We make camera and radio aircraft for field teams and sell them through dealers. Teams in hilly ground lose the link to their vehicles, so dealers ask for a folding quadcopter that lifts a radio repeater and its panel antenna.

1. Class: 650 mm motor diagonal, 15 inch propellers, 200 craft a year.
2. Payload: 4 kg hung below, besides the relay equipment. Lift at least 1.75 times the full take-off weight for 3 s.
3. Supply: the user's six-cell lithium pack, 22.2 V, 26 Ah, 2.5 kg, XT90 plug. Hover 35 min with the relay alone.
4. Mass without the pack: 3 kg at most.
5. Transport: folds by hand into a locker 800 x 400 x 200 mm, with pack, panel antenna and video aerial taken off.
6. Repeater: a closed box 194 x 76 x 36 mm, 0.42 kg, 12 V 18 W, with four M3 threads in its lid at 38 x 46 mm.
7. Antenna: the radio supplier fixes a 104 mm square patch, 10 mm before a ground plate of at least 165 mm square, fed by an SMA jack. It looks forward and tilts down at least 25 degrees by hand.
8. Pilot's view: a 19 mm analogue camera facing forward.
9. Landing: three times the full weight on level ground. The antenna stays 10 mm clear of the ground.
10. Weather: dry air, -10 to 40 °C, with landings on wet grass.
11. Cost: parts and labour under 1,300 euros without pack and repeater; tooling under 12,000 euros.
12. Shop: lathes, mills, sheet cutting and bending, welding, several kinds of printing, small moulding presses and electronics assembly. Suppliers cover castings, composites, rubber, springs, coating and motors.

---

## What the payload asks of each rotor

At the mass limit the craft takes off at 3 + 2.5 + 4 = 9.5 kg, or 93 N. Each of four rotors must hover at 23 N and reach 41 N for 3 s. Six rotors would share this better, but on a 650 mm diagonal their centres lie 325 mm apart and the 381 mm discs would overlap. Four lie 460 mm apart, which leaves 79 mm between discs.

With a thrust coefficient of 0.071, a 0.381 m propeller at 155 rev/s gives 0.071 x 1.225 x 155² x 0.381⁴ = 44 N. That sets the speed limit at 9,300 rpm. I estimate 0.8 N m there. Torque follows thrust, so hover at my expected 9.0 kg takes 0.4 N m. The bought 660 rpm/V motor is rated at 0.5 N m and 0.8 N m peak. Unchecked it would overrun the propeller on six cells, so the controller holds the speed.

With the relay alone the craft weighs 5 kg. Momentum theory gives 82 W a rotor (12.3 N on 0.114 m²). At 55 % overall efficiency, plus the radios, the pack gives about 29 A. Four fifths of 26 Ah then lasts about 43 min.

## Folding beside the antenna

Arms that fold downward lose at once: a motor lies 283 mm from its pivot, and the locker is only 200 mm high. The arms therefore swing 45 degrees in their own plane, two to each side. Folded neighbours lie 59 mm apart, so their 46 mm motors pass. The rails and the equipment behind them set the folded depth.

Each arm is a 16 x 14 mm carbon tube. At 44 N the moment at the hub clip is 44 x 252 = 11.1 N m, and 11,100 / 166 mm³ = 67 MPa. A 12 x 10 tube has about half the section modulus. It would also leave only 2 mm beside the 6 mm pivot post, too little for the 2.4 mm motor leads. The larger bore leaves 4 mm.

The post passes through the tube, so the arm can neither twist nor pull out. The clip sits 31 mm further out and takes 44 x 283 / 31 = 402 N on its roof. Its nylon seat sees 402 / (8 x 18) = 2.8 MPa. A snap finger alone could spring open, so an M6 thumb screw jams it against the tube. One and a half turns free it, and a clip keeps the screw captive.

## Keeping hold of a folding blade

A blade of about 12 g with its centre 82 mm out pulls 0.012 x 0.082 x 974² = 930 N at the speed limit. An M3 screw as pivot would carry this on its thread core, at 104 MPa in double shear, while also clamping. A stainless bush takes it instead. Its spigot sits in the cap and sees 465 / 8.6 mm² = 54 MPa. The screw only clamps the cap. The blade has 0.3 mm of end play, which an O-ring takes up.

## Legs that leave the locker free

With the panel off, standing legs would still reach 137 mm below the repeater's lowest jack, so fixed legs would miss the 200 mm locker. Each leg folds outward through 72 degrees. A sprung plunger drops into one of two notches in an aluminium lug.

A landing at three times 9.0 kg puts 132 N on each leg, 59 mm outboard of its pivot: 7.9 N m. The plunger bears about 10.4 mm from the pivot, so it takes about 750 N. Its 5.94 mm nose sees about 76 MPa in bending. The leg tube sees 132 x 37 / 166 = 29 MPa where it leaves its socket. A doubler backs the lower plate over the lug's outer screws.

## Rails for the radio

Two 10 x 8 mm carbon tubes run fore and aft in rubber bushes, 60 mm apart. The payload at mid-span of the 158 mm between hangers gives 19.6 x 158 / 4 / 58 mm³ = 13 MPa, or 40 MPa in the hard landing.

The repeater hangs behind from four clamping saddles on its own lid threads. The panel hangs in front on two brackets, held at any tilt to 30 degrees by rubber washers and hand knobs. Its ground plate is aluminium and its patch is brass, which can be soldered to the feed. Foam glued between them keeps the patch from ringing.

## Where the money goes

Carbon sheet for the hub, battery and motor plates would save about 0.1 kg by estimate. The mass limit doesn't need it, and the cost aim favours laser-cut 7075 aluminium, 1.9 mm thick. The lower plate also spreads the speed controller's heat.

At 400 to 800 pieces a year, clips, tees, panel brackets and hangers are printed in nylon powder and need no tools. Their shapes can combine seats, slits and nut pockets. Pins and bushes are turned; lugs, clamps and blade holders are milled. Tooling goes to blades and feet. The blades ask for a trailing edge of 0.8 mm so that it fills.

Motors, speed controller, camera, receiver, tubes and radio connectors are bought.

## Leads and boards

Three leads run inside each arm past the pivot, with plugs in the tube under the motor. The speed controller lies on a heat pad in the hub, and the flight controller stands above it on dampers. A separate board makes 12 V for the repeater and video transmitter. The XT90 plug is the only isolator. The controller allows 180 A for 3 s, then holds the pack to the plug's 90 A.

## Building and mending it

The lower plate is the base: lugs, transmitter, spacers, boards and hangers go on first, then the finished arms, camera and upper plate. Lock screws, flight controller and battery plate follow, then legs, rails, repeater and panel. Propellers go on last, after the motors' direction is checked. A motor comes off, together with its plate, with four clamp screws and three plugs. A leg comes off with one pin.

## Check against the brief

- Class and volume: met; 650 mm, 381 mm propellers, processes suited to 200 a year.
- Payload and lift: 176 N against 88 N is 2.0 times, or 1.8 in 40 °C air (1.13 kg/m³); to be tested. It needs a pack good for 180 A, which the buyer must confirm. The payload has no hook and is strapped to the rails. Two buckled straps are to come with the craft but aren't in the model yet; each must hold the hard landing's 4 x 9.81 x 3 = 118 N alone, with a loop at each end for one rail, so that neither rubs the transmitter and leads between the rails. The antenna's lead hangs under one rail, and the repeater's supply lead dips below the rails between them; their way round the payload is still to be checked. It must be shallow or sit behind the panel, whose lower edge swings back to 15 mm before the hub's centre at full tilt. Held to 90 A, lift falls to about 1.2 times the full weight, a weak reserve in long climbs; the climb rate it leaves is still to be worked out.
- Supply: met, 22.2 V and XT90. Hover: about 41 min estimated, to be tested; with 4 kg about 19 min.
- Mass: not yet shown. With screws and leads the pieces sum to about 2.7 kg, not the 2.5 kg used above, and hover falls to about 41 min. That is only a tenth under 3 kg, so the first craft must be weighed; at 3 kg the lift at 40 °C would miss, at 1.74 times, and the plates would have to be carbon, which brings 1.76.
- Locker: met; about 705 x 332 x 171 mm, with each blade holder turned about 30 degrees off its arm and the blades folded back.
- Repeater and camera: met, on their own threads.
- Antenna: met; 172 mm ground plate, 30 degrees of tilt.
- Landing: to be tested. The latch has margin, 76 MPa against the 190 MPa at which 303 stainless yields. The skid tubes see more than the leg tubes, 66 x 75 / 58 = 85 MPa beside the tee, to be set against their supplier's strength. The thin lower plate round the lugs isn't proven; its bending must be worked out before release.
- Ground clearance: met at rest on level ground, 14 mm at the lowest point of the tilt, or about 13 mm with the latches' play taken up. In the hard landing, where feet, legs and rail bushes give, it is to be tested, once their give is summed against the 3 mm to spare. Tall grass will touch the panel; whether teams land in it is an open question to the buyer.
- Weather: to be tested. The motors are open for cooling. The supply board hangs under the hub with no housing, so it needs a coat against water, all but its sockets, that isn't in the model yet; repairs to it then take longer.
- Cost: not costed; parts and labour must be summed against 1,300 euros, and tooling against 12,000. Aluminium plates, printed nylon and few moulds serve it.
- Shop: met; every process is in its range or its suppliers'. Forming the antenna cover from sheet would not be, so it is printed in ASA, which spares a forming tool but takes longer a piece.

design.py (build123d, millimetres) builds the pieces and their assembly, and ends with product, the parts list, where each made piece names the folder of its shop programs. Its other words: bodies: what moves as one, the first standing still; joins: how the copies of a body hold; joints: a tree, each at 0 in the pose drawn; stops: copies that meet at the end of a range; followers: pushed along until they touch; springs: their two ends; cables: drawn only; order: each copy with the way it comes from, and how far; show: about six seconds of the product at work; limbs: a latch, tab or flap that bends as part of its piece; carries: the load of its use; yearly: how many are made in a year; spec: the ratings, loads, sizes and flows of such a product; drives: what moves each axis; tools: tool points with their payload; balances: it walks, flies, swims or balances. Part 1 of 3:

FILE: design.py
"""Folding 650 class quadcopter with 15 inch propellers that carries a radio repeater and its panel antenna."""

from math import acos, atan, cos, degrees, hypot, pi, radians, sin

from build123d import *


# Fasteners: head diameter, head height, key
CAP_HEAD = {2: (3.8, 2, 1.5), 2.5: (4.5, 2.5, 2), 3: (5.5, 3, 2.5)}  # ISO 4762
BUTTON_HEAD = (5.7, 1.65, 2)  # ISO 7380 M3
LOCK_NUT = (5.5, 2.4, 4)  # ISO 10511 M3: across flats, hexagon, over all
M2_CLEAR, M25_CLEAR, M3_CLEAR, M4_CLEAR = 2.2, 2.7, 3.2, 4.3
E_CLIP = (7, 0.6, 2.7)  # DIN 6799 3.2: diameter, thickness, mouth
M3_CORE, TAPPING_PILOT = 2.5, 2.3
M4_WASHER_T = 0.8
LEAD_IN = 0.4
PINCH_W, PINCH_GRIP, PINCH_SLIT, PINCH_AT, PINCH_BOSS, PINCH_POCKET = 12, 7.5, 1, 13.5, 4.5, 5.8  # the lugs that an M3 x 12 draws shut

# Sheet and tube
PLATE_T, PLATE_CORNER = 1.9, 2
TUBE_D, TUBE_BORE = 16, 14
ROD_D, ROD_BORE = 10, 8

# Hub
ARM_Z, HUB_GAP = 221, 22
HUB_FLOOR, HUB_ROOF = ARM_Z - HUB_GAP / 2, ARM_Z + HUB_GAP / 2
HUB_BELLY, HUB_DECK = HUB_FLOOR - PLATE_T, HUB_ROOF + PLATE_T
HUB_QUARTER = [(73, 22), (66, 51), (44, 74), (42, 88), (22, 88), (18, 78)]
HUB_OPENING, HUB_LOBE, HUB_LOBE_AT = 44, 16, 20.5
END_WINDOW = [(10, 38), (16, 46), (16, 57), (10, 63)]
ARM_WINDOW = [(52, 3.5), (57, 3.5), (59, 6.5), (65, 6.5)]
SIDE_WINDOW, SIDE_WINDOW_AT = (18, 11), 53
SIDE_VENT = [(42, 11), (62, 11), (58, 22)]
LARGE_GROMMET, SMALL_GROMMET, GROMMET_GROOVE = (30, 25, 15), (16, 12, 8), 2  # flange, hole, bore
BATTERY_WAY, VIDEO_WAY, SUPPLY_WAY = (0, 56), (12, 35), (4, 29.5)  # where leads pass the plates
SPACER_D, SPACER_PLAY, SPACER_THREAD = 6, 0.05, 9
END_SPACER = (14, 70)
POST_AT, POST_L, POST_D, POST_WAIST, POST_END = (22, 48), 25, 7, 6, 4
TRAY_Z = HUB_DECK + POST_L
TRAY_QUARTER = [(30, 9), (27, 14), (27, 34), (34, 39), (34, 53), (28, 59), (15, 59), (12, 54)]
TRAY_SLOTS, TRAY_SLOT, TRAY_SLOT_END = (-42, -22, 22, 42), (34, 5), (12, 9)
TRAY_STRAP, TRAY_STRAP_AT = (10, 3.5), (29, 46)
TRAY_TAB, TRAY_TAB_END, TRAY_TAB_SLOT, TRAY_TAB_SLOT_AT = 13, 83, (8, 20), 70

# Arms: heading, and the way that each folds and its rotor turns (1 is anticlockwise from above)
ARMS = [(225, -1), (315, 1), (45, -1), (135, 1)]
MOTOR_R, ARM_FOLD = 325, 45
PIVOT_R = 42
ARM_START, ARM_L = 35, 321  # the tube reaches past its pivot, which passes through it
FOLD_STOP = (68, PIVOT_R * sin(radians(ARM_FOLD)) - (TUBE_D + SPACER_D) / 2)
ROOT_W, ROOT_BORE, ROOT_HOLE, ROOT_TAIL, ROOT_NOSE, ROOT_BOSS, ROOT_TOP = 20, 16.2, 6.2, 9, 19, 18, 9.4
PIVOT_WASHER_T = 2  # squeezed to 1.6 between root and deck
CLIP_R, CLIP_W, CLIP_BACK, CLIP_SCREWS = 73, 18, 26, (13.5, 22)
CLIP_JAW, CLIP_FLARE, CLIP_LIP = 10, 1, -5
FINGER_ROOT, FINGER_BARB, FINGER_SOLE, FINGER_LIFT = 10, (-3.9, -7), -9.6, 4.5  # across the arm and up from its axis
FINGER = [(FINGER_ROOT, -8.2), (-1.8, -8.2), FINGER_BARB, (-4.7, FINGER_BARB[1]), (-8, -8.4), (-8, -9.3), (-6.5, FINGER_SOLE), (-1, FINGER_SOLE), (FINGER_ROOT, -10.4)]
LOCK_D, LOCK_PITCH, LOCK_TIP, LOCK_HEAD, LOCK_GAP, LOCK_RELIEF, LOCK_OUT, LOCK_HOLE = 6, 1, 4.6, (12, 10), 2, 1.6, 1.5, 8
NUT_PLATE_ENDS, NUT_PLATE_T = (12, 7), 6.35
CLAMP_AT, CLAMP_W, CLAMP_H, CLAMP_T, CLAMP_GAP, CLAMP_SCREW, CLAMP_CORNER = 24, 28, 9, 5, 0.8, 11, 1
STRAP_EAR, STRAP_R, STRAP_BLEND = 5, 10, 3.5
MOUNT_D, MOUNT_NOSE, MOUNT_W, MOUNT_TAIL, MOUNT_TAIL_W, MOUNT_EYE = 44, 28, 30, 71, 24, 11
MOUNT_SLOT, MOUNT_SLOTS_AT, MOUNT_SLOT_Y = (15, 5.5), (-40, -59), 5.5

# Motor 4214, 660 rpm/V
MOTOR_Z = CLAMP_H + PLATE_T
MOTOR_D, MOTOR_H, MOTOR_BASE_D, MOTOR_BASE_T, MOTOR_HOLES = 46, 22, 43, 3, 25
STATOR_D, STATOR_H, STATOR_Z, STATOR_TEETH, MAGNETS = 42, 14, 4.5, 12, 14
STATOR_HUB, STATOR_TOOTH, STATOR_SHOE, COILS, COIL_END = 21, 2.6, 1.5, (22, 38), 0.8
MOTOR_TUBE, MOTOR_SHAFT, MOTOR_BEARING, MOTOR_BEARINGS_AT = 14, 4, (11, 4), (1.5, 14.5)  # two 694 bearings
SHAFT_R, SHAFT_ENDS = MOTOR_SHAFT / 2 - 0.02, (0.2, 26)
RIM_Z, RING_Z, COVER_Z, RING_BORE, MAGNET_BORE = 3.4, 5, 18.5, 44.4, 42.4
MOTOR_SEAT, MOTOR_PROP_HOLES, MOTOR_VENTS, MOTOR_VENT, MOTOR_VENT_R, BASE_VENT = 18, 12, 12, (7.5, 3.8), 18.5, (10, 3.6)

# Folding propeller 15 x 5
PROP_D, PROP_PITCH = 381, 127
HOLDER_W, HOLDER_WAIST, HOLDER_T, HOLDER_PIVOT, CAP_T = 15, 19, 3.8, 24, 2.66
BLADE_ROOT_D, BLADE_ROOT_T, BLADE_HOLE, BLADE_CAMBER = 18, 4.4, 6.25, 0.05
BLADE_LAND = 0.8  # the trailing edge is the thinnest wall that fills
BUSH_D, BUSH_TIGHT, BUSH_HEAD, BUSH_SPIGOT, BUSH_PLAY = 6, 0.03, (7.5, 1), (4.5, 2), 0.03
BLADE_RING, RING_SEAT = 1.5, (10, 0.9)  # the O-ring's cord, and its seat in the holder
BLADE_PLAY = 0.3  # room for a thick or damp root between holder and cap; the O-ring takes it up
BLADE_GAP = BLADE_ROOT_T + BLADE_PLAY
BLADE_Z = MOTOR_H + HOLDER_T + BLADE_GAP - BLADE_ROOT_T / 2
BLADE_L = PROP_D / 2 - HOLDER_PIVOT
# from the pivot: leading edge, trailing edge, thickness, share of the full pitch
BLADE_SHANK = [(4, 7.8, -7.8, 4.1, 0), (9, 10, -10, 4.1, 0), (14, 12, -12, 4, 0), (19, 13.5, -14.5, 3.8, 0.2), (26, 14, -17, 3.6, 0.65), (34, 14, -18.5, 3.3, 0.95), (42, 13.8, -19, 3.1, 1)]
BLADE_WING = [BLADE_SHANK[-1], (66, 12.5, -17.5, 2.6, 1), (90, 11, -15, 2.2, 1), (115, 9.5, -12.5, 1.9, 1), (140, 8, -10, 1.6, 1), (BLADE_L, 6.5, -7.5, 1.3, 1)]
# along the chord: the share of the thickness in the shank and in the aerofoil
BLADE_SECTION = [(0, 0, 0), (0.015, 0.42, 0.35), (0.06, 0.75, 0.64), (0.15, 0.93, 0.89), (0.3, 1, 1), (0.55, 1, 0.78), (0.8, 0.87, 0.38), (0.93, 0.62, 0.14), (1, 0.3, 0)]
BLADE_FOLD = 118  # each way, until the blade meets its holder
HOLDER_HEADINGS = [82, 97, 72, 98]
BLADE_ANGLES = [(-23, -14), (13, 25), (-6, -10), (15, 8)]

# Legs, measured down from the pivot
LEG_X, LEG_SPLAY, LEG_L = 60, 18, 192
LEG_FOLD = 90 - LEG_SPLAY
FOOT_D, FOOT_L, FOOT_DEPTH, FOOT_BORE, FOOT_BAND = 19, 24, 19, 9.5, (7, 1.2)
SKID_L = 218
LEG_Z = FOOT_D / 2 + LEG_L * cos(radians(LEG_SPLAY))
LUG_TOP = HUB_BELLY - LEG_Z
LUG_T, LUG_R, LUG_SHOULDER, LUG_HEEL, LUG_BACK, LUG_FOOT_W, LUG_FOOT_T = 8, 12, 12.5, 13, 18, 24, 4.5
LUG_SCREWS = [(x, y) for x in (-13, 7) for y in (-8.5, 8.5)]
DOUBLER, DOUBLER_T = [(3, 12), (11, 12), (19, 6)], 6.35  # outward from the leg's pivot, and across
NOTCH_W, NOTCH_FLOOR, NOTCH_CORNER = 6.1, 7, 1.7
PIN_D, PIN_PLAY, PIN_HEAD, PIN_GROOVE, PIN_TIP = 4, 0.05, (7, 1.5), (3.2, 0.7), 1.5  # groove for a DIN 6799 clip
SOCKET_D, SOCKET_TOP, SOCKET_END, SOCKET_NOSE, SOCKET_FLATS, SOCKET_FLAT_END, FORK_W = 19, 7, 72, 2, 15, 7, 8.2
SOCKET_SEAT, SOCKET_STOP, GLUE_GAP = 45, 48, 0.1
FORK_RELIEF = 0.2  # the leg stops just past each notch, so that the plunger always drops in
FORK_FLOOR, LEG_OVERRUN = LUG_SHOULDER + FORK_RELIEF, round(degrees(FORK_RELIEF / (SOCKET_D / 2)), 1)
PLUNGER_D, PLUNGER_NOSE, PLUNGER_PLAY, PLUNGER_TIP, PLUNGER_NECK, PLUNGER_END = 8, 6, 0.06, 8, 13.5, 39
PLUNGER_BORE, PLUNGER_FLOOR = 6, 30  # the spring's seat
LATCH_AT, LATCH_TRAVEL, LATCH_SLOT = 23, 4.5, (10.4, 6.2)
SPRING_D, SPRING_WIRE, SPRING_COILS, SPRING_FREE = 5.6, 0.5, 8, 23
TRIGGER_W, TRIGGER_BOSS, TRIGGER_SEAT, TRIGGER_PLAY = 12, 5.7, 14, 0.3
TRIGGER_SIDE = [(6, 14), (17, 14), (20, 22), (20, 29), (25, 33), (24, 39), (16, 42), (6, 42)]
TRIGGER_WALL, TRIGGER_WRAP, TRIGGER_PAD_W = 2.2, (18, 36), 10
TRIGGER_PAD = [(6, 26), (22, 26), (22, 29), (12, 36), (6, 36)]  # across the leg and down it
COLLAR_AT, COLLAR_L, COLLAR_D = 93, 8, 19
TEE_D, TEE_H, TEE_STOP, TEE_BARREL, TEE_L, TEE_PINCH, TEE_SLIT, TEE_GUSSET, TEE_GUSSET_T, TEE_BORE = 21, 29, 8, 15, 54, 23, 13, 18, 4, 10.3

# Rails and what they carry
RAIL_X, RAIL_Z, RAIL_FRONT, RAIL_L = 30, 194, -138, 308
RAIL_PLUG_HEAD, RAIL_PLUG_L = 3, 10
HANGER_Y, HANGER_D, HANGER_T, HANGER_W, HANGER_SCREW, HANGER_PILOT = 79, 19, 6, 23, 7.5, 9
GROMMET_HOLE, GROMMET_D, GROMMET_BORE, GROMMET_LIP = 14, 16, 9.6, 2
RAIL_COLLAR_D, RAIL_COLLAR_L = 13, 5.5
RING_D = 15
PANEL, PANEL_CORNER, PANEL_Y, PANEL_Z, PANEL_SCREW = 172, 0.5, -95, 101, 82
BACK_T, COVER_T, COVER_BASE, COVER_TOP, COVER_H, COVER_CORNER = 1.52, 1.8, 156, 141, 18, 5
CROSS_L, CROSS_W, CROSS_H, CROSS_DRAFT = 84, 9, 1.2, 50
PATCH, PATCH_T, PATCH_GAP, FEED_AT, FEED_HOLE = 104, 0.61, 10, 30, 1.4
FOAM, FOAM_HOLES = 102, (8, 34)  # round the spacer, and well clear of the soldered feed
SMA_D, SMA_PITCH, SMA_HOLE, SMA_HEX, SMA_NUT_T, SMA_BARREL, SMA_PIN, SMA_POST = 6.35, 0.706, 6.5, 8, 2, 10, 1.27, 4  # SMA bulkhead jack
TILT_Y, TILT_Z, TILT = -78, 170, 30
BRACKET_L, BRACKET_T, BRACKET_PINCH, BRACKET_STOP = 16, 6, 10, 9
BRACKET_Y = -HANGER_Y + HANGER_T / 2 + GROMMET_LIP + BRACKET_L / 2
BRACKET_BACK = [(7, -10), (20, 5), (20, 18), (4, 18), (3, 12), (-6, 12)]
YOKE_W, YOKE_T, YOKE_FOOT, YOKE_EAR, YOKE_EAR_T, YOKE_SCREW = 70, 7, 153, 18, 6, (12, 58)
YOKE_REACH = TILT_Y - PANEL_Y - YOKE_T
FRICTION_T = 1
TILT_HEAD = (7, 2.8)  # ISO 4017 M4
REPEATER, REPEATER_Y, REPEATER_TOP, REPEATER_LID = (194, 76, 36), 135, 186, 4
REPEATER_STUB, REPEATER_STUB_AT, REPEATER_JACK, REPEATER_JACK_AT = (13, 18), (-25, -23), (7, 13), (-92, -30)
REPEATER_END, REPEATER_SLOT, REPEATER_SLOT_AT = 10, (6, 6, 4), (-91.5, -6)
REPEATER_PORT, REPEATER_PORTS_AT, REPEATER_PORT_Z = (8, 8), (-RAIL_X, 0), -12
SADDLE_AT, SADDLE_L, SADDLE_SCREW, SADDLE_TOP = 23, 12, 11, 3

# Electrics
STACK, BOARD_T, BOARD_CORNER = 30.5, 1.6, 3  # the 30.5 board stack, M3
CONTROLLER, CONTROLLER_HOLE, SUPPLY, ESC, ESC_PARTS, ESC_PAD = 37, 4, 38, (46, 44), 1.5, (13, 10)
ESC_CORNER, HEAT_PAD = 7, (31, 20, 3)
RIBBON_AT, CAMERA_PLUG_AT, SOCKET_IN, SUPPLY_PLUGS, SUPPLY_PLUG_Y = -4.5, 6, 3.4, 7.8, 15  # the boards' sockets
SLEEVE_D, SLEEVE_L, DAMPER_D, DAMPER_LIP = 6, 4, 6, 1.5
ESC_Z = HUB_FLOOR + SLEEVE_L
SUPPLY_Z = HUB_BELLY - SLEEVE_L
CONTROLLER_Z = ESC_Z + BOARD_T + HUB_GAP + DAMPER_LIP
CAMERA, CAMERA_L, CAMERA_Y, LENS = 19, 16, -86, (14, 11)  # the 19 mm micro camera
MOUNT_SLEEVE, MOUNT_BORE, MOUNT_CHEEK, MOUNT_BRIDGE = 10, 6.3, 2.5, 4
TRANSMITTER, TRANSMITTER_Y, TRANSMITTER_HOLES, TRANSMITTER_SOCKET = (28, 28, 8), 52, 20, (3.5, 4)
AERIAL_Y, AERIAL_EYE, AERIAL_EAR, AERIAL_ELBOW = 184, 13, 7, 7  # the video aerial hangs behind the repeater
AERIAL_L, AERIAL_NUT, AERIAL_STEM, AERIAL_HEAD = 110, 9, 4, (10, 30)
RECEIVER, RECEIVER_AT = (12, 20, 4), (-58.5, 29)
PLUG, PLUG_AT, PLUG_LEAN, PLUG_POLES = (21, 10, 27), (-25.5, 70, 279), 27, 11  # XT90
CAPACITOR, CAPACITOR_AT, CAPACITOR_LEAN = (12.5, 28), (-28, 79, 240.5), 51
CAPACITOR_WIRE, CAPACITOR_PITCH, CAPACITOR_PAD = 1.8, 5, (10.5, 24)  # one lead to each pad
BEDDING, BEDDING_AT = (9, 6), (-31, 79)
MOTOR_WIRE, WIRE_PITCH, BATTERY_WIRE, BATTERY_PITCH, BATTERY_LEAN = 2.4, 2.6, 6.3, 6.4, 25
MOTOR_PLUG, MOTOR_PLUG_AT, MOTOR_PLUG_R = (4.8, 22), 300, 4.5  # in the tube, under the motor
STOP_TIE_AT, STOP_TIE_LEAN = (0, 51.2, 225.5), 40
DIPOLE_R, DIPOLE_WIRE, DIPOLE_STEM, DIPOLE_STEM_L, DIPOLE_CAP = 198, 2.2, 4.6, 29, (3.2, 14)
# near tip, middle and far tip, from the top of the tube; the near halves clear the front arm when both are folded
LONG_DIPOLE = [(-43, 161, 4), (0, 0, 6.5), (20, -153, -16)]
SHORT_DIPOLE = [(-67, 151, 4), (0, 0, DIPOLE_STEM / 2), (70, -129, -22)]
SHORT_SLEEVE = 36
TIE_W, TIE_T, TIE_HEAD, TIES_AT, COAX_BUNDLE = 2.5, 1, (5, 4.7, 3.6), (222, 188, 132), 3
COAX_TURN = (140, 18)  # where the leads start to wind round the tube, and their pitch

LOW = (Align.CENTER, Align.CENTER, Align.MIN)
HIGH = (Align.CENTER, Align.CENTER, Align.MAX)


def turned(point, angle):
    """A point of the plane, turned about the origin."""
    a = radians(angle)
    return (point[0] * cos(a) - point[1] * sin(a), point[0] * sin(a) + point[1] * cos(a))


def corners(x, y):
    return [(-x, -y), (x, -y), (x, y), (-x, y)]


def whole(quarter):
    """The outline that a quarter makes when mirrored about both axes."""
    half = quarter + [(-x, y) for x, y in reversed(quarter)]
    return half + [(-x, -y) for x, y in half]


def window(points, corner=PLATE_CORNER):
    """An outline or opening, with round corners."""
    with BuildSketch(mode=Mode.PRIVATE) as opening:
        with BuildLine():
            Polyline(*points, close=True)
        make_face()
        fillet(opening.vertices(), corner)
    return opening.sketch


def revolved(points):
    """The half section (radius, z) of a turned piece."""
    with BuildSketch(Plane.XZ, mode=Mode.PRIVATE) as section:
        with BuildLine():
            Polyline(*points, close=True)
        make_face()
    return section.sketch


def strap(near, far, length):
    """Two round ends, the near one at the origin and the far one along x, joined by straight flanks."""
    angle = degrees(acos((near - far) / 2 / length))
    a, b = turned((near / 2, 0), angle), turned((far / 2, 0), angle)
    with BuildSketch(mode=Mode.PRIVATE) as outline:
        Circle(near / 2)
        with Locations((length, 0)):
            Circle(far / 2)
        Polygon((a[0], -a[1]), (length + b[0], -b[1]), (length + b[0], b[1]), a, align=None)
    return outline.sketch


def pinch_hole():
    """The way of a pinch screw along z; a pocket at each end keeps the nut from turning."""
    with BuildPart(mode=Mode.PRIVATE) as hole:
        Cylinder(M3_CLEAR / 2, PINCH_GRIP)
        with BuildSketch(Plane.XY.offset(PINCH_GRIP / 2)):
            RegularPolygon(PINCH_POCKET / 2, 6, major_radius=False)
        extrude(amount=PINCH_GRIP)
        mirror(about=Plane.XY)
    return hole.part


PIVOTS = [turned((PIVOT_R, 0), heading) for heading, _ in ARMS]
SPACERS = PIVOTS + corners(*FOLD_STOP) + corners(*END_SPACER)
CLIP_HOLES = [turned((CLIP_R, -way * n), heading) for heading, way in ARMS for n in CLIP_SCREWS]
LOCK_HOLES = [turned((CLIP_R, -way * FINGER_BARB[0]), heading) for heading, way in ARMS]
STACK_HOLES = corners(STACK / 2, STACK / 2)
HANGER_HOLES = [(x + side * HANGER_SCREW, y) for x, y in corners(RAIL_X, HANGER_Y) for side in (-1, 1)]
LUG_HOLES = [(side * (LEG_X + x), y) for side in (-1, 1) for x, y in LUG_SCREWS]
TRANSMITTER_SCREWS = [(x, TRANSMITTER_Y + y) for x, y in corners(TRANSMITTER_HOLES / 2, TRANSMITTER_HOLES / 2)]
MOTOR_SCREWS = [turned((MOTOR_HOLES / 2, 0), 45 + 90 * k) for k in range(4)]
CLAMP_SCREWS = corners(CLAMP_AT, CLAMP_SCREW)
FLANGE_HOLES = corners(RAIL_X, PANEL_SCREW)
YOKE_HOLES = [(side * YOKE_SCREW[0], YOKE_SCREW[1]) for side in (-1, 1)]




def hub_blank():
    """What both hub plates share: the outline, the windows, and the holes of spacers and clips."""
    with BuildSketch(mode=Mode.PRIVATE) as blank:
        add(window(whole(HUB_QUARTER)))
        with PolarLocations(0, 4, 45):
            add(window(ARM_WINDOW + [(x, -y) for x, y in reversed(ARM_WINDOW)]), mode=Mode.SUBTRACT)
        add(window([(x, -y) for x, y in END_WINDOW] + [(-x, -y) for x, y in reversed(END_WINDOW)]), mode=Mode.SUBTRACT)
        with Locations(*SPACERS, *CLIP_HOLES):
            Circle(M3_CLEAR / 2, mode=Mode.SUBTRACT)
    return blank.sketch


def make_lower_plate():
    with BuildPart() as plate:
        with BuildSketch():
            add(hub_blank())
            with Locations(*LOCK_HOLES):
                Circle(LOCK_HOLE / 2, mode=Mode.SUBTRACT)
            with Locations(SUPPLY_WAY):
                Circle(SMALL_GROMMET[1] / 2, mode=Mode.SUBTRACT)
        extrude(amount=PLATE_T)
        with Locations(*STACK_HOLES, *HANGER_HOLES, *LUG_HOLES):
            Hole(M3_CLEAR / 2)
        with Locations(*TRANSMITTER_SCREWS):
            Hole(M2_CLEAR / 2)
    return plate.part


def make_upper_plate():
    with BuildSketch() as opening:
        Circle(HUB_OPENING / 2)
        with PolarLocations(HUB_LOBE_AT, 4, 45):
            Circle(HUB_LOBE / 2)
        fillet(opening.vertices(), PLATE_CORNER)
    with BuildPart() as plate:
        with BuildSketch():
            add(hub_blank())
            add(opening.sketch, mode=Mode.SUBTRACT)
            with Locations(BATTERY_WAY):
                Circle(LARGE_GROMMET[1] / 2, mode=Mode.SUBTRACT)
            with Locations(VIDEO_WAY):
                Circle(SMALL_GROMMET[1] / 2, mode=Mode.SUBTRACT)
            with Locations((SIDE_WINDOW_AT, 0), (-SIDE_WINDOW_AT, 0)):
                RectangleRounded(*SIDE_WINDOW, PLATE_CORNER, mode=Mode.SUBTRACT)
            for sx, sy in corners(1, 1):
                add(window([(sx * x, sy * y) for x, y in SIDE_VENT]), mode=Mode.SUBTRACT)
        extrude(amount=PLATE_T)
        with Locations(*corners(*POST_AT), *HANGER_HOLES):
            Hole(M3_CLEAR / 2)
    return plate.part


def make_battery_plate():
    outline = whole(TRAY_QUARTER)
    edge, n = TRAY_QUARTER[-1][1], len(TRAY_QUARTER)
    tab = [(TRAY_TAB / 2, edge), (TRAY_TAB / 2, TRAY_TAB_END), (-TRAY_TAB / 2, TRAY_TAB_END), (-TRAY_TAB / 2, edge)]
    with BuildSketch() as slot:
        Rectangle(TRAY_SLOT[0] - TRAY_SLOT_END[0], TRAY_SLOT[1])
        with GridLocations(TRAY_SLOT[0] - TRAY_SLOT_END[0], 0, 2, 1):
            SlotOverall(*TRAY_SLOT_END)
    with BuildPart() as plate:
        with BuildSketch():
            add(window(outline[:n] + tab + outline[n:]))
            with Locations(*[(0, y) for y in TRAY_SLOTS]):
                add(slot.sketch, mode=Mode.SUBTRACT)
            with Locations(*corners(*TRAY_STRAP_AT)):
                SlotOverall(*TRAY_STRAP, rotation=90, mode=Mode.SUBTRACT)
            with Locations((0, TRAY_TAB_SLOT_AT)):
                RectangleRounded(*TRAY_TAB_SLOT, PLATE_CORNER, mode=Mode.SUBTRACT)
        extrude(amount=PLATE_T)
        with Locations(*corners(*POST_AT)):
            Hole(M3_CLEAR / 2)
    return plate.part


def make_motor_plate():
    with BuildPart() as plate:
        with BuildSketch() as outline:
            Circle(MOUNT_D / 2)
            Rectangle(2 * MOUNT_NOSE, MOUNT_W)
            Rectangle(MOUNT_TAIL, MOUNT_TAIL_W, align=(Align.MAX, Align.CENTER))
            fillet(outline.vertices().filter_by(lambda v: abs(v.Y) > MOUNT_TAIL_W / 2 + 1 or v.X < -MOUNT_NOSE - 1), PLATE_CORNER)
            with Locations((-MOUNT_NOSE - PLATE_CORNER / 2, 0)):
                Rectangle(PLATE_CORNER, MOUNT_TAIL_W)
            Circle(MOUNT_EYE / 2, mode=Mode.SUBTRACT)
            with Locations(*[(x, side * MOUNT_SLOT_Y) for x in MOUNT_SLOTS_AT for side in (-1, 1)]):
                SlotOverall(*MOUNT_SLOT, mode=Mode.SUBTRACT)
        extrude(amount=PLATE_T)
        with Locations(*MOTOR_SCREWS):
            Hole(M3_CLEAR / 2)
        with Locations(*CLAMP_SCREWS):
            Hole(M25_CLEAR / 2)
    return plate.part


# Hub


def pillar_outline(length, d, waist=None):
    """The outside of a turned pillar, from its foot up."""
    r, c = d / 2, LEAD_IN
    neck = [(r, POST_END), (waist / 2, POST_END + 2), (waist / 2, length - POST_END - 2), (r, length - POST_END)] if waist else []
    return [(r - c, 0), (r, c), *neck, (r, length - c), (r - c, length)]


def pillar(length, d, waist=None):
    with BuildPart() as post:
        revolve(revolved([(M3_CORE / 2, 0), *pillar_outline(length, d, waist), (M3_CORE / 2, length)]), Axis.Z)
        with Locations((0, 0, 0), (0, 0, length - SPACER_THREAD)):
            Cylinder(1.5, SPACER_THREAD, align=LOW, mode=Mode.SUBTRACT)  # M3 at each end
    return post.part


def make_post():
    return pillar(POST_L, POST_D, POST_WAIST)


def make_hub_spacer():
    return pillar(HUB_GAP, SPACER_D - SPACER_PLAY)


def make_arm_root():
    """Glued on the tube's end. A hub spacer passes through both as their pivot; the motor leads run beside it."""
    with BuildPart() as root:
        with Locations(Plane.YZ.offset(-ROOT_TAIL)):
            Cylinder(ROOT_W / 2, ROOT_TAIL + ROOT_NOSE, align=LOW)
        chamfer(root.edges().filter_by(GeomType.CIRCLE), LEAD_IN)
        with Locations((0, 0, -HUB_GAP / 2)):
            Cylinder(ROOT_BOSS / 2, HUB_GAP, align=LOW)
        split(bisect_by=Plane.XY.offset(ROOT_TOP), keep=Keep.BOTTOM)
        with Locations(Plane.YZ.offset(ARM_START - PIVOT_R)):
            Cylinder(ROOT_BORE / 2, ROOT_TAIL + ROOT_NOSE, align=LOW, mode=Mode.SUBTRACT)
            Cylinder(TUBE_BORE / 2, ROOT_TAIL, align=HIGH, mode=Mode.SUBTRACT)
        with Locations(Plane.YZ.offset(ROOT_NOSE - LEAD_IN)):
            Cone(ROOT_BORE / 2, ROOT_BORE / 2 + LEAD_IN, LEAD_IN, align=LOW, mode=Mode.SUBTRACT)
        Hole(ROOT_HOLE / 2)
    return root.part


def make_arm_clip():
    """The tube snaps past the finger's barb into a rigid seat, whose roof takes the thrust and whose back the rotor's torque."""
    r = TUBE_D / 2
    with BuildPart() as clip:
        with BuildSketch(Plane.YZ):
            Polygon((CLIP_BACK, -HUB_GAP / 2), (CLIP_BACK, HUB_GAP / 2), (-CLIP_JAW, HUB_GAP / 2), (-CLIP_JAW, r + CLIP_FLARE), (0, r), (0, CLIP_LIP),
                    (FINGER_ROOT, CLIP_LIP), *FINGER, (FINGER_ROOT, -HUB_GAP / 2), align=None)
            Circle(r, mode=Mode.SUBTRACT)
        extrude(amount=CLIP_W / 2, both=True)
        chamfer(clip.edges().filter_by(Axis.Z).group_by(Axis.Y)[-1], PLATE_CORNER)
        with Locations(*[(0, y) for y in CLIP_SCREWS]):
            Hole(M3_CLEAR / 2)
    return clip.part


def make_nut_plate():
    """Lies under the lower plate, and takes the clip's screws and the lock screw."""
    with BuildPart() as plate:
        with BuildSketch():
            with Locations((0, FINGER_BARB[0])):
                add(strap(*NUT_PLATE_ENDS, CLIP_SCREWS[1] - FINGER_BARB[0]), rotation=90)
        extrude(amount=NUT_PLATE_T)
        with Locations((0, FINGER_BARB[0])):
            Hole(LOCK_D / 2)  # M6
        with Locations(*[(0, y) for y in CLIP_SCREWS]):
            Hole(1.5)  # M3
    return plate.part


LOCK_Z = ARM_Z + FINGER_SOLE
LOCK_THREAD = LOCK_Z - HUB_BELLY
LOCK_GROOVE, LOCK_L = LOCK_THREAD - LOCK_OUT, LOCK_THREAD + NUT_PLATE_T + LOCK_GAP
LOCK_OUTLINE = [(LOCK_TIP / 2 - 0.2, 0), (LOCK_TIP / 2, -0.2), (LOCK_TIP / 2, -LOCK_THREAD), (LOCK_D / 2, (LOCK_TIP - LOCK_D) / 2 - LOCK_THREAD), (LOCK_D / 2, -LOCK_L),
                (LOCK_HEAD[0] / 2 - LEAD_IN, -LOCK_L), (LOCK_HEAD[0] / 2, -LOCK_L - LEAD_IN), (LOCK_HEAD[0] / 2, -LOCK_L - LOCK_HEAD[1])]


def make_lock_screw():
    """A knurled M6 thumb screw. Its tip, at z = 0, jams the clip's barb against the tube; a DIN 6799 clip keeps it captive."""
    with BuildPart() as screw:
        revolve(revolved([(0, 0), *LOCK_OUTLINE, (0, -LOCK_L - LOCK_HEAD[1])]), Axis.Z)
        for z, (d, width) in ((-LOCK_GROOVE, PIN_GROOVE), (-LOCK_L, (LOCK_TIP, LOCK_RELIEF))):
            with BuildSketch(Plane.XY.offset(z)):
                Circle(LOCK_D)
                Circle(d / 2, mode=Mode.SUBTRACT)
            extrude(amount=width, mode=Mode.SUBTRACT)
    return screw.part


def make_camera_mount():
    """Slides over the two front spacers."""
    x, reach = END_SPACER[0], -CAMERA_Y - END_SPACER[1]
    with BuildPart() as mount:
        with GridLocations(2 * x, 0, 2, 1):
            Cylinder(MOUNT_SLEEVE / 2, HUB_GAP)
        with Locations((0, 0, (HUB_GAP - MOUNT_BRIDGE) / 2), (0, 0, -(HUB_GAP - MOUNT_BRIDGE) / 2)):
            Box(2 * x, MOUNT_BRIDGE, MOUNT_BRIDGE)
        for side in (-1, 1):
            with BuildSketch(Plane.YZ.offset(side * (CAMERA + MOUNT_CHEEK) / 2)):
                with Locations((-reach, 0)):
                    Circle(CAMERA / 3)
                    Rectangle(reach, 2 * CAMERA / 3, align=(Align.MIN, Align.CENTER))
                    Circle(M2_CLEAR / 2, mode=Mode.SUBTRACT)
            extrude(amount=MOUNT_CHEEK / 2, both=True)
        with GridLocations(2 * x, 0, 2, 1):
            Hole(MOUNT_BORE / 2)
    return mount.part


# Arms and rotors


def clamp_half(height, hole, bow=0):
    """Lies flat: the tube's axis is z, the screws run along y."""
    with BuildPart() as clamp:
        with BuildSketch() as side:
            with Locations((0, CLAMP_GAP / 2)):
                Rectangle(CLAMP_W, height - CLAMP_GAP / 2, align=(Align.CENTER, Align.MIN))
            fillet(side.vertices(), CLAMP_CORNER)
            if bow:
                Circle(bow)
                split(bisect_by=Plane.XZ.offset(-CLAMP_GAP / 2), keep=Keep.BOTTOM)
                fillet(side.vertices().filter_by(lambda v: abs(v.Y - height) < 0.01 and abs(v.X) < bow), STRAP_BLEND)
            Circle(TUBE_D / 2, mode=Mode.SUBTRACT)
        extrude(amount=CLAMP_T / 2, both=True)
        with Locations(Plane.XZ), GridLocations(2 * CLAMP_SCREW, 0, 2, 1):
            Hole(hole / 2)
    return clamp.part


def make_upper_clamp():
    return clamp_half(CLAMP_H, M25_CLEAR)


def make_lower_clamp():
    return clamp_half(STRAP_EAR, 2.5, STRAP_R)  # tapped M2.5


def lozenge():
    with BuildSketch(mode=Mode.PRIVATE) as outline:
        with PolarLocations(0, 2):
            add(strap(HOLDER_WAIST, HOLDER_W, HOLDER_PIVOT))
    return outline.sketch


def make_blade_holder():
    with BuildPart() as holder:
        extrude(lozenge(), HOLDER_T)
        Cylinder(HOLDER_WAIST / 2, HOLDER_T + BLADE_GAP, align=LOW)  # carries the cap, and stops the folded blades
        with Locations((0, 0, HOLDER_T)), GridLocations(2 * HOLDER_PIVOT, 0, 2, 1):
            CounterBoreHole(BUSH_D / 2, RING_SEAT[0] / 2, RING_SEAT[1])
        with GridLocations(MOTOR_PROP_HOLES, 0, 2, 1):
            Hole(M3_CLEAR / 2)
        Hole(MOTOR_SHAFT / 2)  # the motor's 4 mm pilot
    return holder.part


CAP_HOLES = [(side * x, d) for x, d in ((HOLDER_PIVOT, BUSH_SPIGOT[0]), (MOTOR_PROP_HOLES / 2, M3_CLEAR)) for side in (-1, 1)] + [(0, MOTOR_SHAFT)]


def make_holder_cap():
    """Reamed for the two bushes, so that each blade hangs in double shear."""
    with BuildPart() as cap:
        extrude(lozenge(), CAP_T)
        for x, d in CAP_HOLES:
            with Locations((x, 0)):
                Hole(d / 2)
    return cap.part


def blade_slope(row):
    return row[4] * PROP_PITCH / (2 * pi * (row[0] + HOLDER_PIVOT))


def blade_lines(row, way):
    """Upper and lower face of the blade at one row, from the round nose to the trailing edge."""
    x, lead, trail, thick, share = row
    lines = ([], [])
    for f, shank, aerofoil in BLADE_SECTION:
        y = lead + (trail - lead) * f
        mean = blade_slope(row) * y + 4 * BLADE_CAMBER * share * (lead - trail) * f * (1 - f)
        belly = shank + (aerofoil - shank) * share
        for line, side in zip(lines, (1, -1)):
            line.append((x, way * y, mean + side * (thick * belly + BLADE_LAND * (f > 0.5) * (1 - belly)) / 2))
    return lines


def blade_section(row, way):
    upper, lower = blade_lines(row, way)
    steps = [f ** 0.5 for f, _, _ in BLADE_SECTION]
    with BuildLine(mode=Mode.PRIVATE) as aerofoil:
        add(Edge.make_spline([Vector(point) for point in upper[:0:-1] + lower], parameters=[-t for t in steps[:0:-1]] + steps))
        Line(lower[-1], upper[-1])
    return Face(aerofoil.wire())


def blade(way):
    shank, wing = ([blade_section(row, way) for row in rows] for rows in (BLADE_SHANK, BLADE_WING))
    with BuildPart() as part:
        loft(shank)
        loft(wing)
        Cylinder(BLADE_ROOT_D / 2, BLADE_ROOT_T)
        Hole(BLADE_HOLE / 2)
    return part.part


BUSH_TOP = BLADE_GAP + BUSH_SPIGOT[1]
BUSH_OUTLINE = [((BUSH_SPIGOT[0] - BUSH_PLAY) / 2 - 0.3, BUSH_TOP), ((BUSH_SPIGOT[0] - BUSH_PLAY) / 2, BUSH_TOP - 0.3), ((BUSH_SPIGOT[0] - BUSH_PLAY) / 2, BLADE_GAP),
                ((BUSH_D + BUSH_TIGHT) / 2 - 0.2, BLADE_GAP), ((BUSH_D + BUSH_TIGHT) / 2, BLADE_GAP - 0.2), ((BUSH_D + BUSH_TIGHT) / 2, -HOLDER_T),
                (BUSH_HEAD[0] / 2, -HOLDER_T), (BUSH_HEAD[0] / 2, -HOLDER_T - BUSH_HEAD[1])]


def make_blade_bush():
    """The blade's pivot, pressed into the holder from below. The screw clamps the cap on its shoulder, and takes none of the pull."""
    with BuildPart() as bush:
        revolve(revolved([(1.5, BUSH_TOP), *BUSH_OUTLINE, (1.5, -HOLDER_T - BUSH_HEAD[1])]), Axis.Z)  # tapped M3
    return bush.part


def make_clockwise_blade():
    return blade(-1)


def make_anticlockwise_blade():
    return blade(1)


# Legs


def make_leg_lug():
    """Lies on its side: the pivot is z, y points up. One notch holds the leg down, the other folded."""
    down, neck = LEG_SPLAY - 90, LUG_TOP - LUG_FOOT_T
    with BuildPart() as lug:
        with BuildSketch():
            Circle(LUG_R)
            Polygon((0, 0), (LUG_SHOULDER, 0), (LUG_SHOULDER, neck), (-LUG_BACK, neck), turned((LUG_SHOULDER, -LUG_HEEL), down), turned((LUG_SHOULDER, 0), down), align=None)
            with Locations(Rot(0, 0, 0), Rot(0, 0, down)), Locations((NOTCH_FLOOR, 0)):
                RectangleRounded(LUG_R, NOTCH_W, NOTCH_CORNER, align=(Align.MIN, Align.CENTER), mode=Mode.SUBTRACT)
        extrude(amount=LUG_T / 2, both=True)
        with Locations((-LUG_BACK, neck, 0)):
            Box(LUG_BACK + LUG_SHOULDER, LUG_FOOT_T, LUG_FOOT_W, align=(Align.MIN, Align.MIN, Align.CENTER))
        Hole(PIN_D / 2)
        with Locations(Plane.XZ.offset(-neck)), Locations(*LUG_SCREWS):
            Cylinder(1.5, LUG_FOOT_T, align=HIGH, mode=Mode.SUBTRACT)  # M3
    return lug.part


def make_lug_doubler():
    """Backs the lower plate over the lug's outer screws, where a landing pries at it."""
    with BuildPart() as doubler:
        extrude(window([(x, -y) for x, y in DOUBLER] + DOUBLER[::-1]), DOUBLER_T)
        with Locations(*LUG_SCREWS[2:]):
            Hole(M3_CLEAR / 2)
    return doubler.part


SOCKET_OUTLINE = [(SOCKET_D / 2 - SOCKET_NOSE, SOCKET_TOP), (SOCKET_D / 2, SOCKET_TOP - SOCKET_NOSE), (SOCKET_D / 2, LEAD_IN - SOCKET_END), (SOCKET_D / 2 - LEAD_IN, -SOCKET_END)]


def make_leg_socket():
    r = (TUBE_D + GLUE_GAP) / 2
    with BuildPart() as socket:
        revolve(revolved([(PLUNGER_D / 2, SOCKET_TOP), *SOCKET_OUTLINE, (r + LEAD_IN, -SOCKET_END), (r, LEAD_IN - SOCKET_END), (r, -SOCKET_STOP), (0, -SOCKET_STOP),
                          (0, -SOCKET_SEAT), (PLUNGER_D / 2, -SOCKET_SEAT)]), Axis.Z)
        with Locations((0, 0, -FORK_FLOOR)):
            Box(2 * SOCKET_D, FORK_W, SOCKET_END, align=LOW, mode=Mode.SUBTRACT)
        with Locations((0, 0, -SOCKET_FLAT_END)), GridLocations(0, SOCKET_FLATS + SOCKET_D, 1, 2):
            Box(2 * SOCKET_D, SOCKET_D, SOCKET_END, align=LOW, mode=Mode.SUBTRACT)
        with Locations(Plane.XZ):
            Hole(PIN_D / 2)
        with BuildSketch(Plane.YZ):
            with Locations((0, -LATCH_AT - LATCH_TRAVEL / 2)):
                SlotOverall(*LATCH_SLOT, rotation=90)
        extrude(amount=-SOCKET_D, mode=Mode.SUBTRACT)
    return socket.part


PLUNGER_OUTLINE = [(PLUNGER_NOSE / 2 - 2 * LEAD_IN, -PLUNGER_TIP), ((PLUNGER_NOSE - PLUNGER_PLAY) / 2, -PLUNGER_TIP - 2 * LEAD_IN), ((PLUNGER_NOSE - PLUNGER_PLAY) / 2, 1 - PLUNGER_NECK),
                   ((PLUNGER_D - PLUNGER_PLAY) / 2, -PLUNGER_NECK), ((PLUNGER_D - PLUNGER_PLAY) / 2, LEAD_IN - PLUNGER_END), (PLUNGER_D / 2 - LEAD_IN, -PLUNGER_END)]


def make_latch_plunger():
    with BuildPart() as plunger:
        revolve(revolved([(0, -PLUNGER_TIP), *PLUNGER_OUTLINE, (PLUNGER_BORE / 2, -PLUNGER_END), (PLUNGER_BORE / 2, -PLUNGER_FLOOR), (0, -PLUNGER_FLOOR)]), Axis.Z)
        with Locations(Plane.YZ), Locations((0, -LATCH_AT)):
            Hole(1.5)  # M3
    return plunger.part


def make_latch_spring():
    with BuildPart() as spring:
        with BuildSketch():
            Circle(SPRING_D / 2)
            Circle(SPRING_D / 2 - SPRING_WIRE, mode=Mode.SUBTRACT)
        extrude(amount=SOCKET_SEAT - PLUNGER_FLOOR)
    return spring.part


def make_latch_trigger():
    """A saddle on the socket. Two fingers draw it down by the pads on each side of the plunger's axis."""
    r = SOCKET_D / 2 + TRIGGER_PLAY
    with BuildPart() as trigger:
        with BuildSketch(Plane.XZ) as side:
            with BuildLine():
                Polyline(*[(-t, -s) for t, s in TRIGGER_SIDE], close=True)
            make_face()
            fillet(side.vertices().filter_by(lambda v: v.X < -SOCKET_D / 2), PLATE_CORNER)
        extrude(amount=TRIGGER_W / 2, both=True)
        with BuildSketch(Plane.XY.offset(-TRIGGER_WRAP[0])):
            Circle(r + TRIGGER_WALL)
            split(bisect_by=Plane.YZ, keep=Keep.BOTTOM)
            Rectangle(TRIGGER_PAD_W / 2, 2 * (r + TRIGGER_WALL), align=(Align.MIN, Align.CENTER))
        extrude(amount=TRIGGER_WRAP[0] - TRIGGER_WRAP[1])
        with BuildSketch(Plane.YZ):
            for way in (-1, 1):
                add(window([(way * t, -s) for t, s in TRIGGER_PAD[::-way]], 1))
        extrude(amount=TRIGGER_PAD_W / 2, both=True)
        Cylinder(r, SOCKET_END, align=HIGH, mode=Mode.SUBTRACT)
        Box(r, 2 * r, SOCKET_END, align=(Align.MIN, Align.CENTER, Align.MAX), mode=Mode.SUBTRACT)
        with Locations(Plane.YZ), Locations((0, -LATCH_AT)):
            Cylinder(TRIGGER_BOSS / 2, TRIGGER_SEAT, align=HIGH)
            Hole(M3_CLEAR / 2)
        Cylinder((PLUNGER_D - PLUNGER_PLAY) / 2, SOCKET_END, align=HIGH, mode=Mode.SUBTRACT)
        with Locations(Plane.YZ.offset(-TRIGGER_SEAT)), Locations((0, -LATCH_AT)):
            Cylinder(BUTTON_HEAD[0] / 2 + LEAD_IN, SOCKET_D, align=HIGH, mode=Mode.SUBTRACT)
    return trigger.part


PIN_END = SOCKET_FLATS + 0.2 + PIN_GROOVE[1] + PIN_TIP
PIN_OUTLINE = [((PIN_D - PIN_PLAY) / 2 - LEAD_IN, PIN_END), ((PIN_D - PIN_PLAY) / 2, PIN_END - LEAD_IN), ((PIN_D - PIN_PLAY) / 2, 0), (PIN_HEAD[0] / 2, 0), (PIN_HEAD[0] / 2, -PIN_HEAD[1])]


def make_leg_pin():
    with BuildPart() as pin:
        revolve(revolved([(0, PIN_END), *PIN_OUTLINE, (0, -PIN_HEAD[1])]), Axis.Z)
        with BuildSketch(Plane.XY.offset(PIN_END - PIN_TIP)):
            Circle(PIN_D)
            Circle(PIN_GROOVE[0] / 2, mode=Mode.SUBTRACT)
        extrude(amount=-PIN_GROOVE[1], mode=Mode.SUBTRACT)
    return pin.part


def glued_collar(d, tube, length):
    with BuildPart() as collar:
        with BuildSketch():
            Circle(d / 2)
            Circle((tube + GLUE_GAP) / 2, mode=Mode.SUBTRACT)
        extrude(amount=length)
        chamfer(collar.edges().group_by(Axis.Z)[-1].sort_by(SortBy.RADIUS)[-1], LEAD_IN)
    return collar.part


def make_leg_collar():
    return glued_collar(COLLAR_D, TUBE_D, COLLAR_L)


def make_tee():
    with BuildPart() as tee:
        with Locations(Plane.XZ):
            Cylinder(TEE_BARREL / 2, TEE_L)
        chamfer(tee.edges().filter_by(GeomType.CIRCLE), 1)
        revolve(revolved([(0, 0), (TEE_BARREL / 2 - 1, 0), (TEE_D / 2, TEE_STOP - 1), (TEE_D / 2, TEE_H - 1), (TEE_D / 2 - 1, TEE_H), (0, TEE_H)]), Axis.Z)
        with BuildSketch(Plane.YZ):
            Polygon((-TEE_L / 2 + 3, TEE_BARREL / 3), (TEE_L / 2 - 3, TEE_BARREL / 3), (TUBE_D / 2, TEE_GUSSET), (-TUBE_D / 2, TEE_GUSSET), align=None)
        extrude(amount=TEE_GUSSET_T / 2, both=True)  # gussets
        with BuildSketch(Plane.YZ):
            with Locations(((PINCH_AT + PINCH_BOSS) / 2, TEE_PINCH)):
                RectangleRounded(PINCH_AT + PINCH_BOSS, 2 * PINCH_BOSS + 1, PINCH_BOSS)
        extrude(amount=PINCH_W / 2, both=True)
        with Locations((0, 0, TEE_STOP)):
            Cylinder(TUBE_D / 2, TEE_H, align=LOW, mode=Mode.SUBTRACT)
        with Locations((0, 0, TEE_H - LEAD_IN)):
            Cone(TUBE_D / 2, TUBE_D / 2 + LEAD_IN, LEAD_IN, align=LOW, mode=Mode.SUBTRACT)
        with Locations((0, 0, TEE_SLIT)):
            Box(PINCH_SLIT, 2 * PINCH_AT, TEE_H, align=(Align.CENTER, Align.MIN, Align.MIN), mode=Mode.SUBTRACT)
        with Locations(Plane.XZ):
            Hole(TEE_BORE / 2)
        with Locations(Pos(0, PINCH_AT, TEE_PINCH) * Rot(0, 90, 0)):
            add(pinch_hole(), mode=Mode.SUBTRACT)
    return tee.part


def make_foot():
    """A raised band runs round its middle, at z = 0; it is open toward -z."""
    r, half, band = FOOT_D / 2, FOOT_L / 2, FOOT_BAND[0] / 2
    step = r - FOOT_BAND[1]
    with BuildPart() as foot:
        with BuildSketch(Plane.XZ):
            with BuildLine():
                Polyline((step, -band), (r - LEAD_IN, -band), (r, 0), (r - LEAD_IN, band), (step, band))
                EllipticalCenterArc((0, band), step, half - band, start_angle=0, arc_size=90)
                Polyline((0, half), (0, FOOT_DEPTH - half), (FOOT_BORE / 2, FOOT_DEPTH - half), (FOOT_BORE / 2, LEAD_IN - half), (FOOT_BORE / 2 + LEAD_IN, -half), (FOOT_BORE / 2 + 2, -half))
                TangentArc((step, -band), (FOOT_BORE / 2 + 2, -half), tangent=(0, -1))
            make_face()
        revolve(axis=Axis.Z)
    return foot.part


# Rails and panel


def make_hanger():
    top = HUB_BELLY - RAIL_Z
    with BuildPart() as hanger:
        with BuildSketch(Plane.XZ):
            Circle(HANGER_D / 2)
            Polygon((-HANGER_D / 2, 0), (HANGER_D / 2, 0), (HANGER_W / 2, top - HANGER_PILOT), (HANGER_W / 2, top), (-HANGER_W / 2, top), (-HANGER_W / 2, top - HANGER_PILOT), align=None)
            Circle(GROMMET_HOLE / 2, mode=Mode.SUBTRACT)
        extrude(amount=HANGER_T / 2, both=True)
        with Locations((0, 0, top)), GridLocations(2 * HANGER_SCREW, 0, 2, 1):
            Cylinder(TAPPING_PILOT / 2, HANGER_PILOT - 0.5, align=HIGH, mode=Mode.SUBTRACT)
    return hanger.part


def make_rail_collar():
    """Bears on the front of a hanger's bush, and the panel bracket on its back, so the rail can't creep."""
    return glued_collar(RAIL_COLLAR_D, ROD_D, RAIL_COLLAR_L)

def make_panel_bracket():
    """Clamps a rail. Its two front faces end the panel's tilt."""
    axis = (TILT_Y - BRACKET_Y, TILT_Z - RAIL_Z)
    jaw = BRACKET_PINCH + PINCH_BOSS + 0.5
    front = [(-YOKE_REACH, BRACKET_STOP), (-YOKE_REACH, 0), turned((-YOKE_REACH, 0), TILT), turned((-YOKE_REACH, -BRACKET_STOP), TILT)]
    with BuildPart() as bracket:
        with Locations(Plane.XZ):
            Cylinder(RING_D / 2, BRACKET_L)
        Box(PINCH_W, BRACKET_L, jaw, align=HIGH)
        with BuildSketch(Plane.YZ):
            with Locations(axis):
                Polygon(*front, *BRACKET_BACK, align=None)
                Circle(M4_CLEAR / 2, mode=Mode.SUBTRACT)
        extrude(amount=BRACKET_T / 2, both=True)
        with Locations(Plane.XZ):
            Hole(ROD_D / 2)
        Box(PINCH_SLIT, BRACKET_L + 2 * PINCH_SLIT, jaw + PINCH_SLIT, align=HIGH, mode=Mode.SUBTRACT)
        with BuildSketch(Plane.YZ):  # frees one jaw
            Rectangle(BRACKET_L + 2 * PINCH_SLIT, jaw + PINCH_SLIT, align=(Align.CENTER, Align.MAX))
            Rectangle(BRACKET_L, jaw, align=(Align.CENTER, Align.MAX), mode=Mode.SUBTRACT)
        extrude(amount=-PINCH_W, mode=Mode.SUBTRACT)
        with Locations(Pos(0, 0, -BRACKET_PINCH) * Rot(0, 90, 0)):
            add(pinch_hole(), mode=Mode.SUBTRACT)
    return bracket.part


def make_panel_yoke():
    """In the panel's own axes: y up, z forward, the back plate's rear face at z = 0."""
    inner, axis = RAIL_X - BRACKET_T / 2 - FRICTION_T - YOKE_EAR_T, (TILT_Z - PANEL_Z, PANEL_Y - TILT_Y)
    with BuildPart() as yoke:
        with BuildSketch():
            with Locations((0, PANEL / 2)):
                RectangleRounded(YOKE_W, PANEL_Z + PANEL / 2 - YOKE_FOOT, PLATE_CORNER, align=(Align.CENTER, Align.MAX))
        extrude(amount=-YOKE_T)
        with Locations(*FLANGE_HOLES[2:], *YOKE_HOLES):
            Hole(M3_CLEAR / 2)
        for side in (-1, 1):
            with BuildSketch(Plane.YZ.offset(side * inner)):
                with Locations(axis):
                    Circle(YOKE_EAR / 2)
                    Rectangle(YOKE_EAR, YOKE_REACH, align=(Align.CENTER, Align.MIN))
                    Circle(M4_CLEAR / 2, mode=Mode.SUBTRACT)
            extrude(amount=side * YOKE_EAR_T)
            with BuildSketch(Plane.YZ.offset(side * inner)):
                with Locations(axis):
                    RegularPolygon(TILT_HEAD[0] / 2 + 0.15, 6, major_radius=False)
            extrude(amount=side * TILT_HEAD[1], mode=Mode.SUBTRACT)
    return yoke.part


def make_panel_back():
    with BuildPart() as back:
        with BuildSketch():
            RectangleRounded(PANEL, PANEL, PANEL_CORNER)
        extrude(amount=BACK_T)
        with Locations(*FLANGE_HOLES, *YOKE_HOLES, (0, 0)):
            Hole(M3_CLEAR / 2)
        with Locations((0, FEED_AT)):
            Hole(SMA_HOLE / 2)
    return back.part


def make_panel_patch():
    with BuildPart() as patch:
        with BuildSketch():
            RectangleRounded(PATCH, PATCH, 1)
        extrude(amount=PATCH_T)
        Hole(M3_CLEAR / 2)
        with Locations((0, FEED_AT)):
            Hole(FEED_HOLE / 2)
    return patch.part


def make_patch_core():
    """Closed-cell PMI foam, good to 180 C, glued between back and patch, so that the patch can't ring."""
    with BuildPart() as core:
        with BuildSketch():
            RectangleRounded(FOAM, FOAM, PLATE_CORNER)
        extrude(amount=PATCH_GAP)
        for y, d in zip((0, FEED_AT), FOAM_HOLES):
            with Locations((0, y)):
                Hole(d / 2)
    return core.part


def cover_dome(wall):
    """The bevelled dome with its raised cross; with the wall taken off it is the forming tool."""
    lean = (COVER_BASE - COVER_TOP) / (COVER_H - COVER_T)
    with BuildPart(mode=Mode.PRIVATE) as dome:
        for z in (0, COVER_H - wall):
            with BuildSketch(Plane.XY.offset(z)):
                side = COVER_BASE + lean * (COVER_T - z) - 2.2 * wall
                RectangleRounded(side, side, COVER_CORNER - wall)
        loft()
        fillet(dome.edges().group_by(Axis.Z)[-1], COVER_T + 1 - wall)
        for angle in (0, 90):
            with BuildSketch(Plane.XY.offset(COVER_H - wall)):
                SlotOverall(CROSS_L - 0.7 * wall, CROSS_W - 0.7 * wall, rotation=angle)
            extrude(amount=CROSS_H, taper=CROSS_DRAFT)
    return dome.part


def make_panel_cover():
    with BuildPart() as cover:
        with BuildSketch():
            RectangleRounded(PANEL, PANEL, PANEL_CORNER)
        extrude(amount=COVER_T)
        add(cover_dome(0))
        add(cover_dome(COVER_T), mode=Mode.SUBTRACT)
        with Locations(*FLANGE_HOLES):
            Hole(M3_CLEAR / 2)
    return cover.part


def make_repeater_saddle():
    """One screw into the repeater's lid draws it shut round the rail."""
    base, reach = REPEATER_TOP - RAIL_Z, SADDLE_SCREW + PINCH_BOSS + 0.5
    with BuildPart() as saddle:
        with BuildSketch(Plane.XZ):
            Circle(RING_D / 2)
            Polygon((-ROD_D / 2, base), (reach, base), (reach, SADDLE_TOP), (-ROD_D / 2, SADDLE_TOP), align=None)
            Circle(ROD_D / 2, mode=Mode.SUBTRACT)
            with Locations((0, -PINCH_SLIT / 2)):
                Rectangle(2 * reach, PINCH_SLIT, align=(Align.MIN, Align.CENTER), mode=Mode.SUBTRACT)
        extrude(amount=SADDLE_L / 2, both=True)
        with Locations((SADDLE_SCREW, 0)):
            Hole(M3_CLEAR / 2)
    return saddle.part


def make_aerial_bracket():
    """Lies under the two rear saddle screws; the video aerial's jack is at the origin."""
    x, y = RAIL_X - SADDLE_SCREW, REPEATER_Y + SADDLE_AT - AERIAL_Y
    with BuildPart() as bracket:
        with BuildSketch():
            for side in (-1, 1):
                add(strap(AERIAL_EYE, AERIAL_EAR, hypot(x, y)), rotation=side * degrees(atan(-x / y)) - 90)
        extrude(amount=PLATE_T)
        Hole(SMA_HOLE / 2)
        with Locations((-x, y), (x, y)):
            Hole(M3_CLEAR / 2)
    return bracket.part


def stack_board(size, hole):
    with BuildPart() as board:
        with BuildSketch():
            RectangleRounded(size, size, BOARD_CORNER)
        extrude(amount=BOARD_T)
        with Locations(*STACK_HOLES):
            Hole(hole / 2)
    return board.part


def make_flight_controller():
    return stack_board(CONTROLLER, CONTROLLER_HOLE)


def make_supply_board():
    return stack_board(SUPPLY, M3_CLEAR)


# Bought units


def make_tube(d, bore, length):
    """Also washers, sleeves and bearings."""
    with BuildPart() as tube:
        with BuildSketch():
            Circle(d / 2)
            Circle(bore / 2, mode=Mode.SUBTRACT)
        extrude(amount=length)
    return tube.part


def make_arm_tube():
    with BuildPart() as tube:
        add(make_tube(TUBE_D, TUBE_BORE, ARM_L))
        with Locations(Plane.XZ), Locations((0, PIVOT_R - ARM_START)):
            Hole(SPACER_D / 2)  # reamed
    return tube.part


def make_rail_plug():
    with BuildPart() as plug:
        Cylinder(ROD_D / 2, RAIL_PLUG_HEAD, align=LOW)
        fillet(plug.edges().group_by(Axis.Z)[-1], RAIL_PLUG_HEAD - 0.5)
        Cylinder(ROD_BORE / 2, RAIL_PLUG_L, align=HIGH)
        chamfer(plug.edges().group_by(Axis.Z)[0], 2 * LEAD_IN)
    return plug.part


def make_blade_ring():
    with BuildPart() as ring:
        Torus((BUSH_D + BLADE_RING) / 2, BLADE_RING / 2)
    return ring.part


def make_heat_pad():
    with BuildPart() as pad:
        Box(*HEAT_PAD, align=LOW)
    return pad.part


def make_motor_plug():
    """A mated pair of bullets in their sleeve."""
    with BuildPart() as plug:
        Cylinder(MOTOR_PLUG[0] / 2, MOTOR_PLUG[1], align=LOW)
        chamfer(plug.edges().filter_by(GeomType.CIRCLE), 2 * LEAD_IN)
    return plug.part


def make_motor_base():
    with BuildPart() as base:
        with BuildSketch():
            Circle(MOTOR_BASE_D / 2)
            with PolarLocations(MOTOR_HOLES / 2 + 1, 3, 90, 270):
                SlotOverall(*BASE_VENT, rotation=90, mode=Mode.SUBTRACT)
        extrude(amount=MOTOR_BASE_T)
        Cylinder(MOTOR_TUBE / 2, STATOR_Z + STATOR_H, align=LOW)
        Hole(MOTOR_BEARING[0] / 2 - 1)
        with Locations((0, 0, 0), (0, 0, MOTOR_BEARINGS_AT[1])):
            Cylinder(MOTOR_BEARING[0] / 2, MOTOR_BEARINGS_AT[0] + MOTOR_BEARING[1], align=LOW, mode=Mode.SUBTRACT)
        with Locations(*MOTOR_SCREWS):
            Hole(1.5)  # M3
    return base.part


def stator_lamination():
    with BuildSketch(mode=Mode.PRIVATE) as lamination:
        Circle(STATOR_D / 2)
        Circle(STATOR_D / 2 - STATOR_SHOE, mode=Mode.SUBTRACT)
        with PolarLocations(STATOR_D / 2, STATOR_TEETH, 180 / STATOR_TEETH):
            Rectangle(4 * STATOR_SHOE, STATOR_SHOE, mode=Mode.SUBTRACT)
        with PolarLocations(0, STATOR_TEETH):
            Rectangle((STATOR_D - STATOR_SHOE) / 2, STATOR_TOOTH, align=(Align.MIN, Align.CENTER))
        Circle(STATOR_HUB / 2)
        Circle(MOTOR_TUBE / 2, mode=Mode.SUBTRACT)
    return lamination.sketch


def make_motor_stator():
    with BuildPart() as stator:
        with BuildSketch(Plane.XY.offset(STATOR_Z)):
            add(stator_lamination())
        extrude(amount=STATOR_H)
    return stator.part


def make_motor_winding():
    """A coil on each tooth, linked on the inside."""
    with BuildPart() as winding:
        with BuildSketch(Plane.XY.offset(STATOR_Z - COIL_END)):
            Circle(COILS[1] / 2)
            Circle(COILS[0] / 2, mode=Mode.SUBTRACT)
            with PolarLocations(COILS[0] / 2 + 1, STATOR_TEETH, 180 / STATOR_TEETH):
                Rectangle(STATOR_D, COIL_END, align=(Align.MIN, Align.CENTER), mode=Mode.SUBTRACT)
        extrude(amount=STATOR_H + 2 * COIL_END)
        with BuildSketch(Plane.XY.offset(STATOR_Z)):
            add(stator_lamination())
        extrude(amount=STATOR_H, mode=Mode.SUBTRACT)
    return winding.part


def make_motor_shaft():
    """Its top is the propeller's pilot; a clip in the groove keeps the bell on."""
    with BuildPart() as shaft:
        with Locations((0, 0, SHAFT_ENDS[0])):
            Cylinder(SHAFT_R, SHAFT_ENDS[1] - SHAFT_ENDS[0], align=LOW)
        chamfer(shaft.edges().group_by(Axis.Z)[-1], LEAD_IN)
        with BuildSketch(Plane.XY.offset(MOTOR_BEARINGS_AT[0])):
            Circle(MOTOR_SHAFT)
            Circle(PIN_GROOVE[0] / 2, mode=Mode.SUBTRACT)
        extrude(amount=-E_CLIP[1], mode=Mode.SUBTRACT)
    return shaft.part
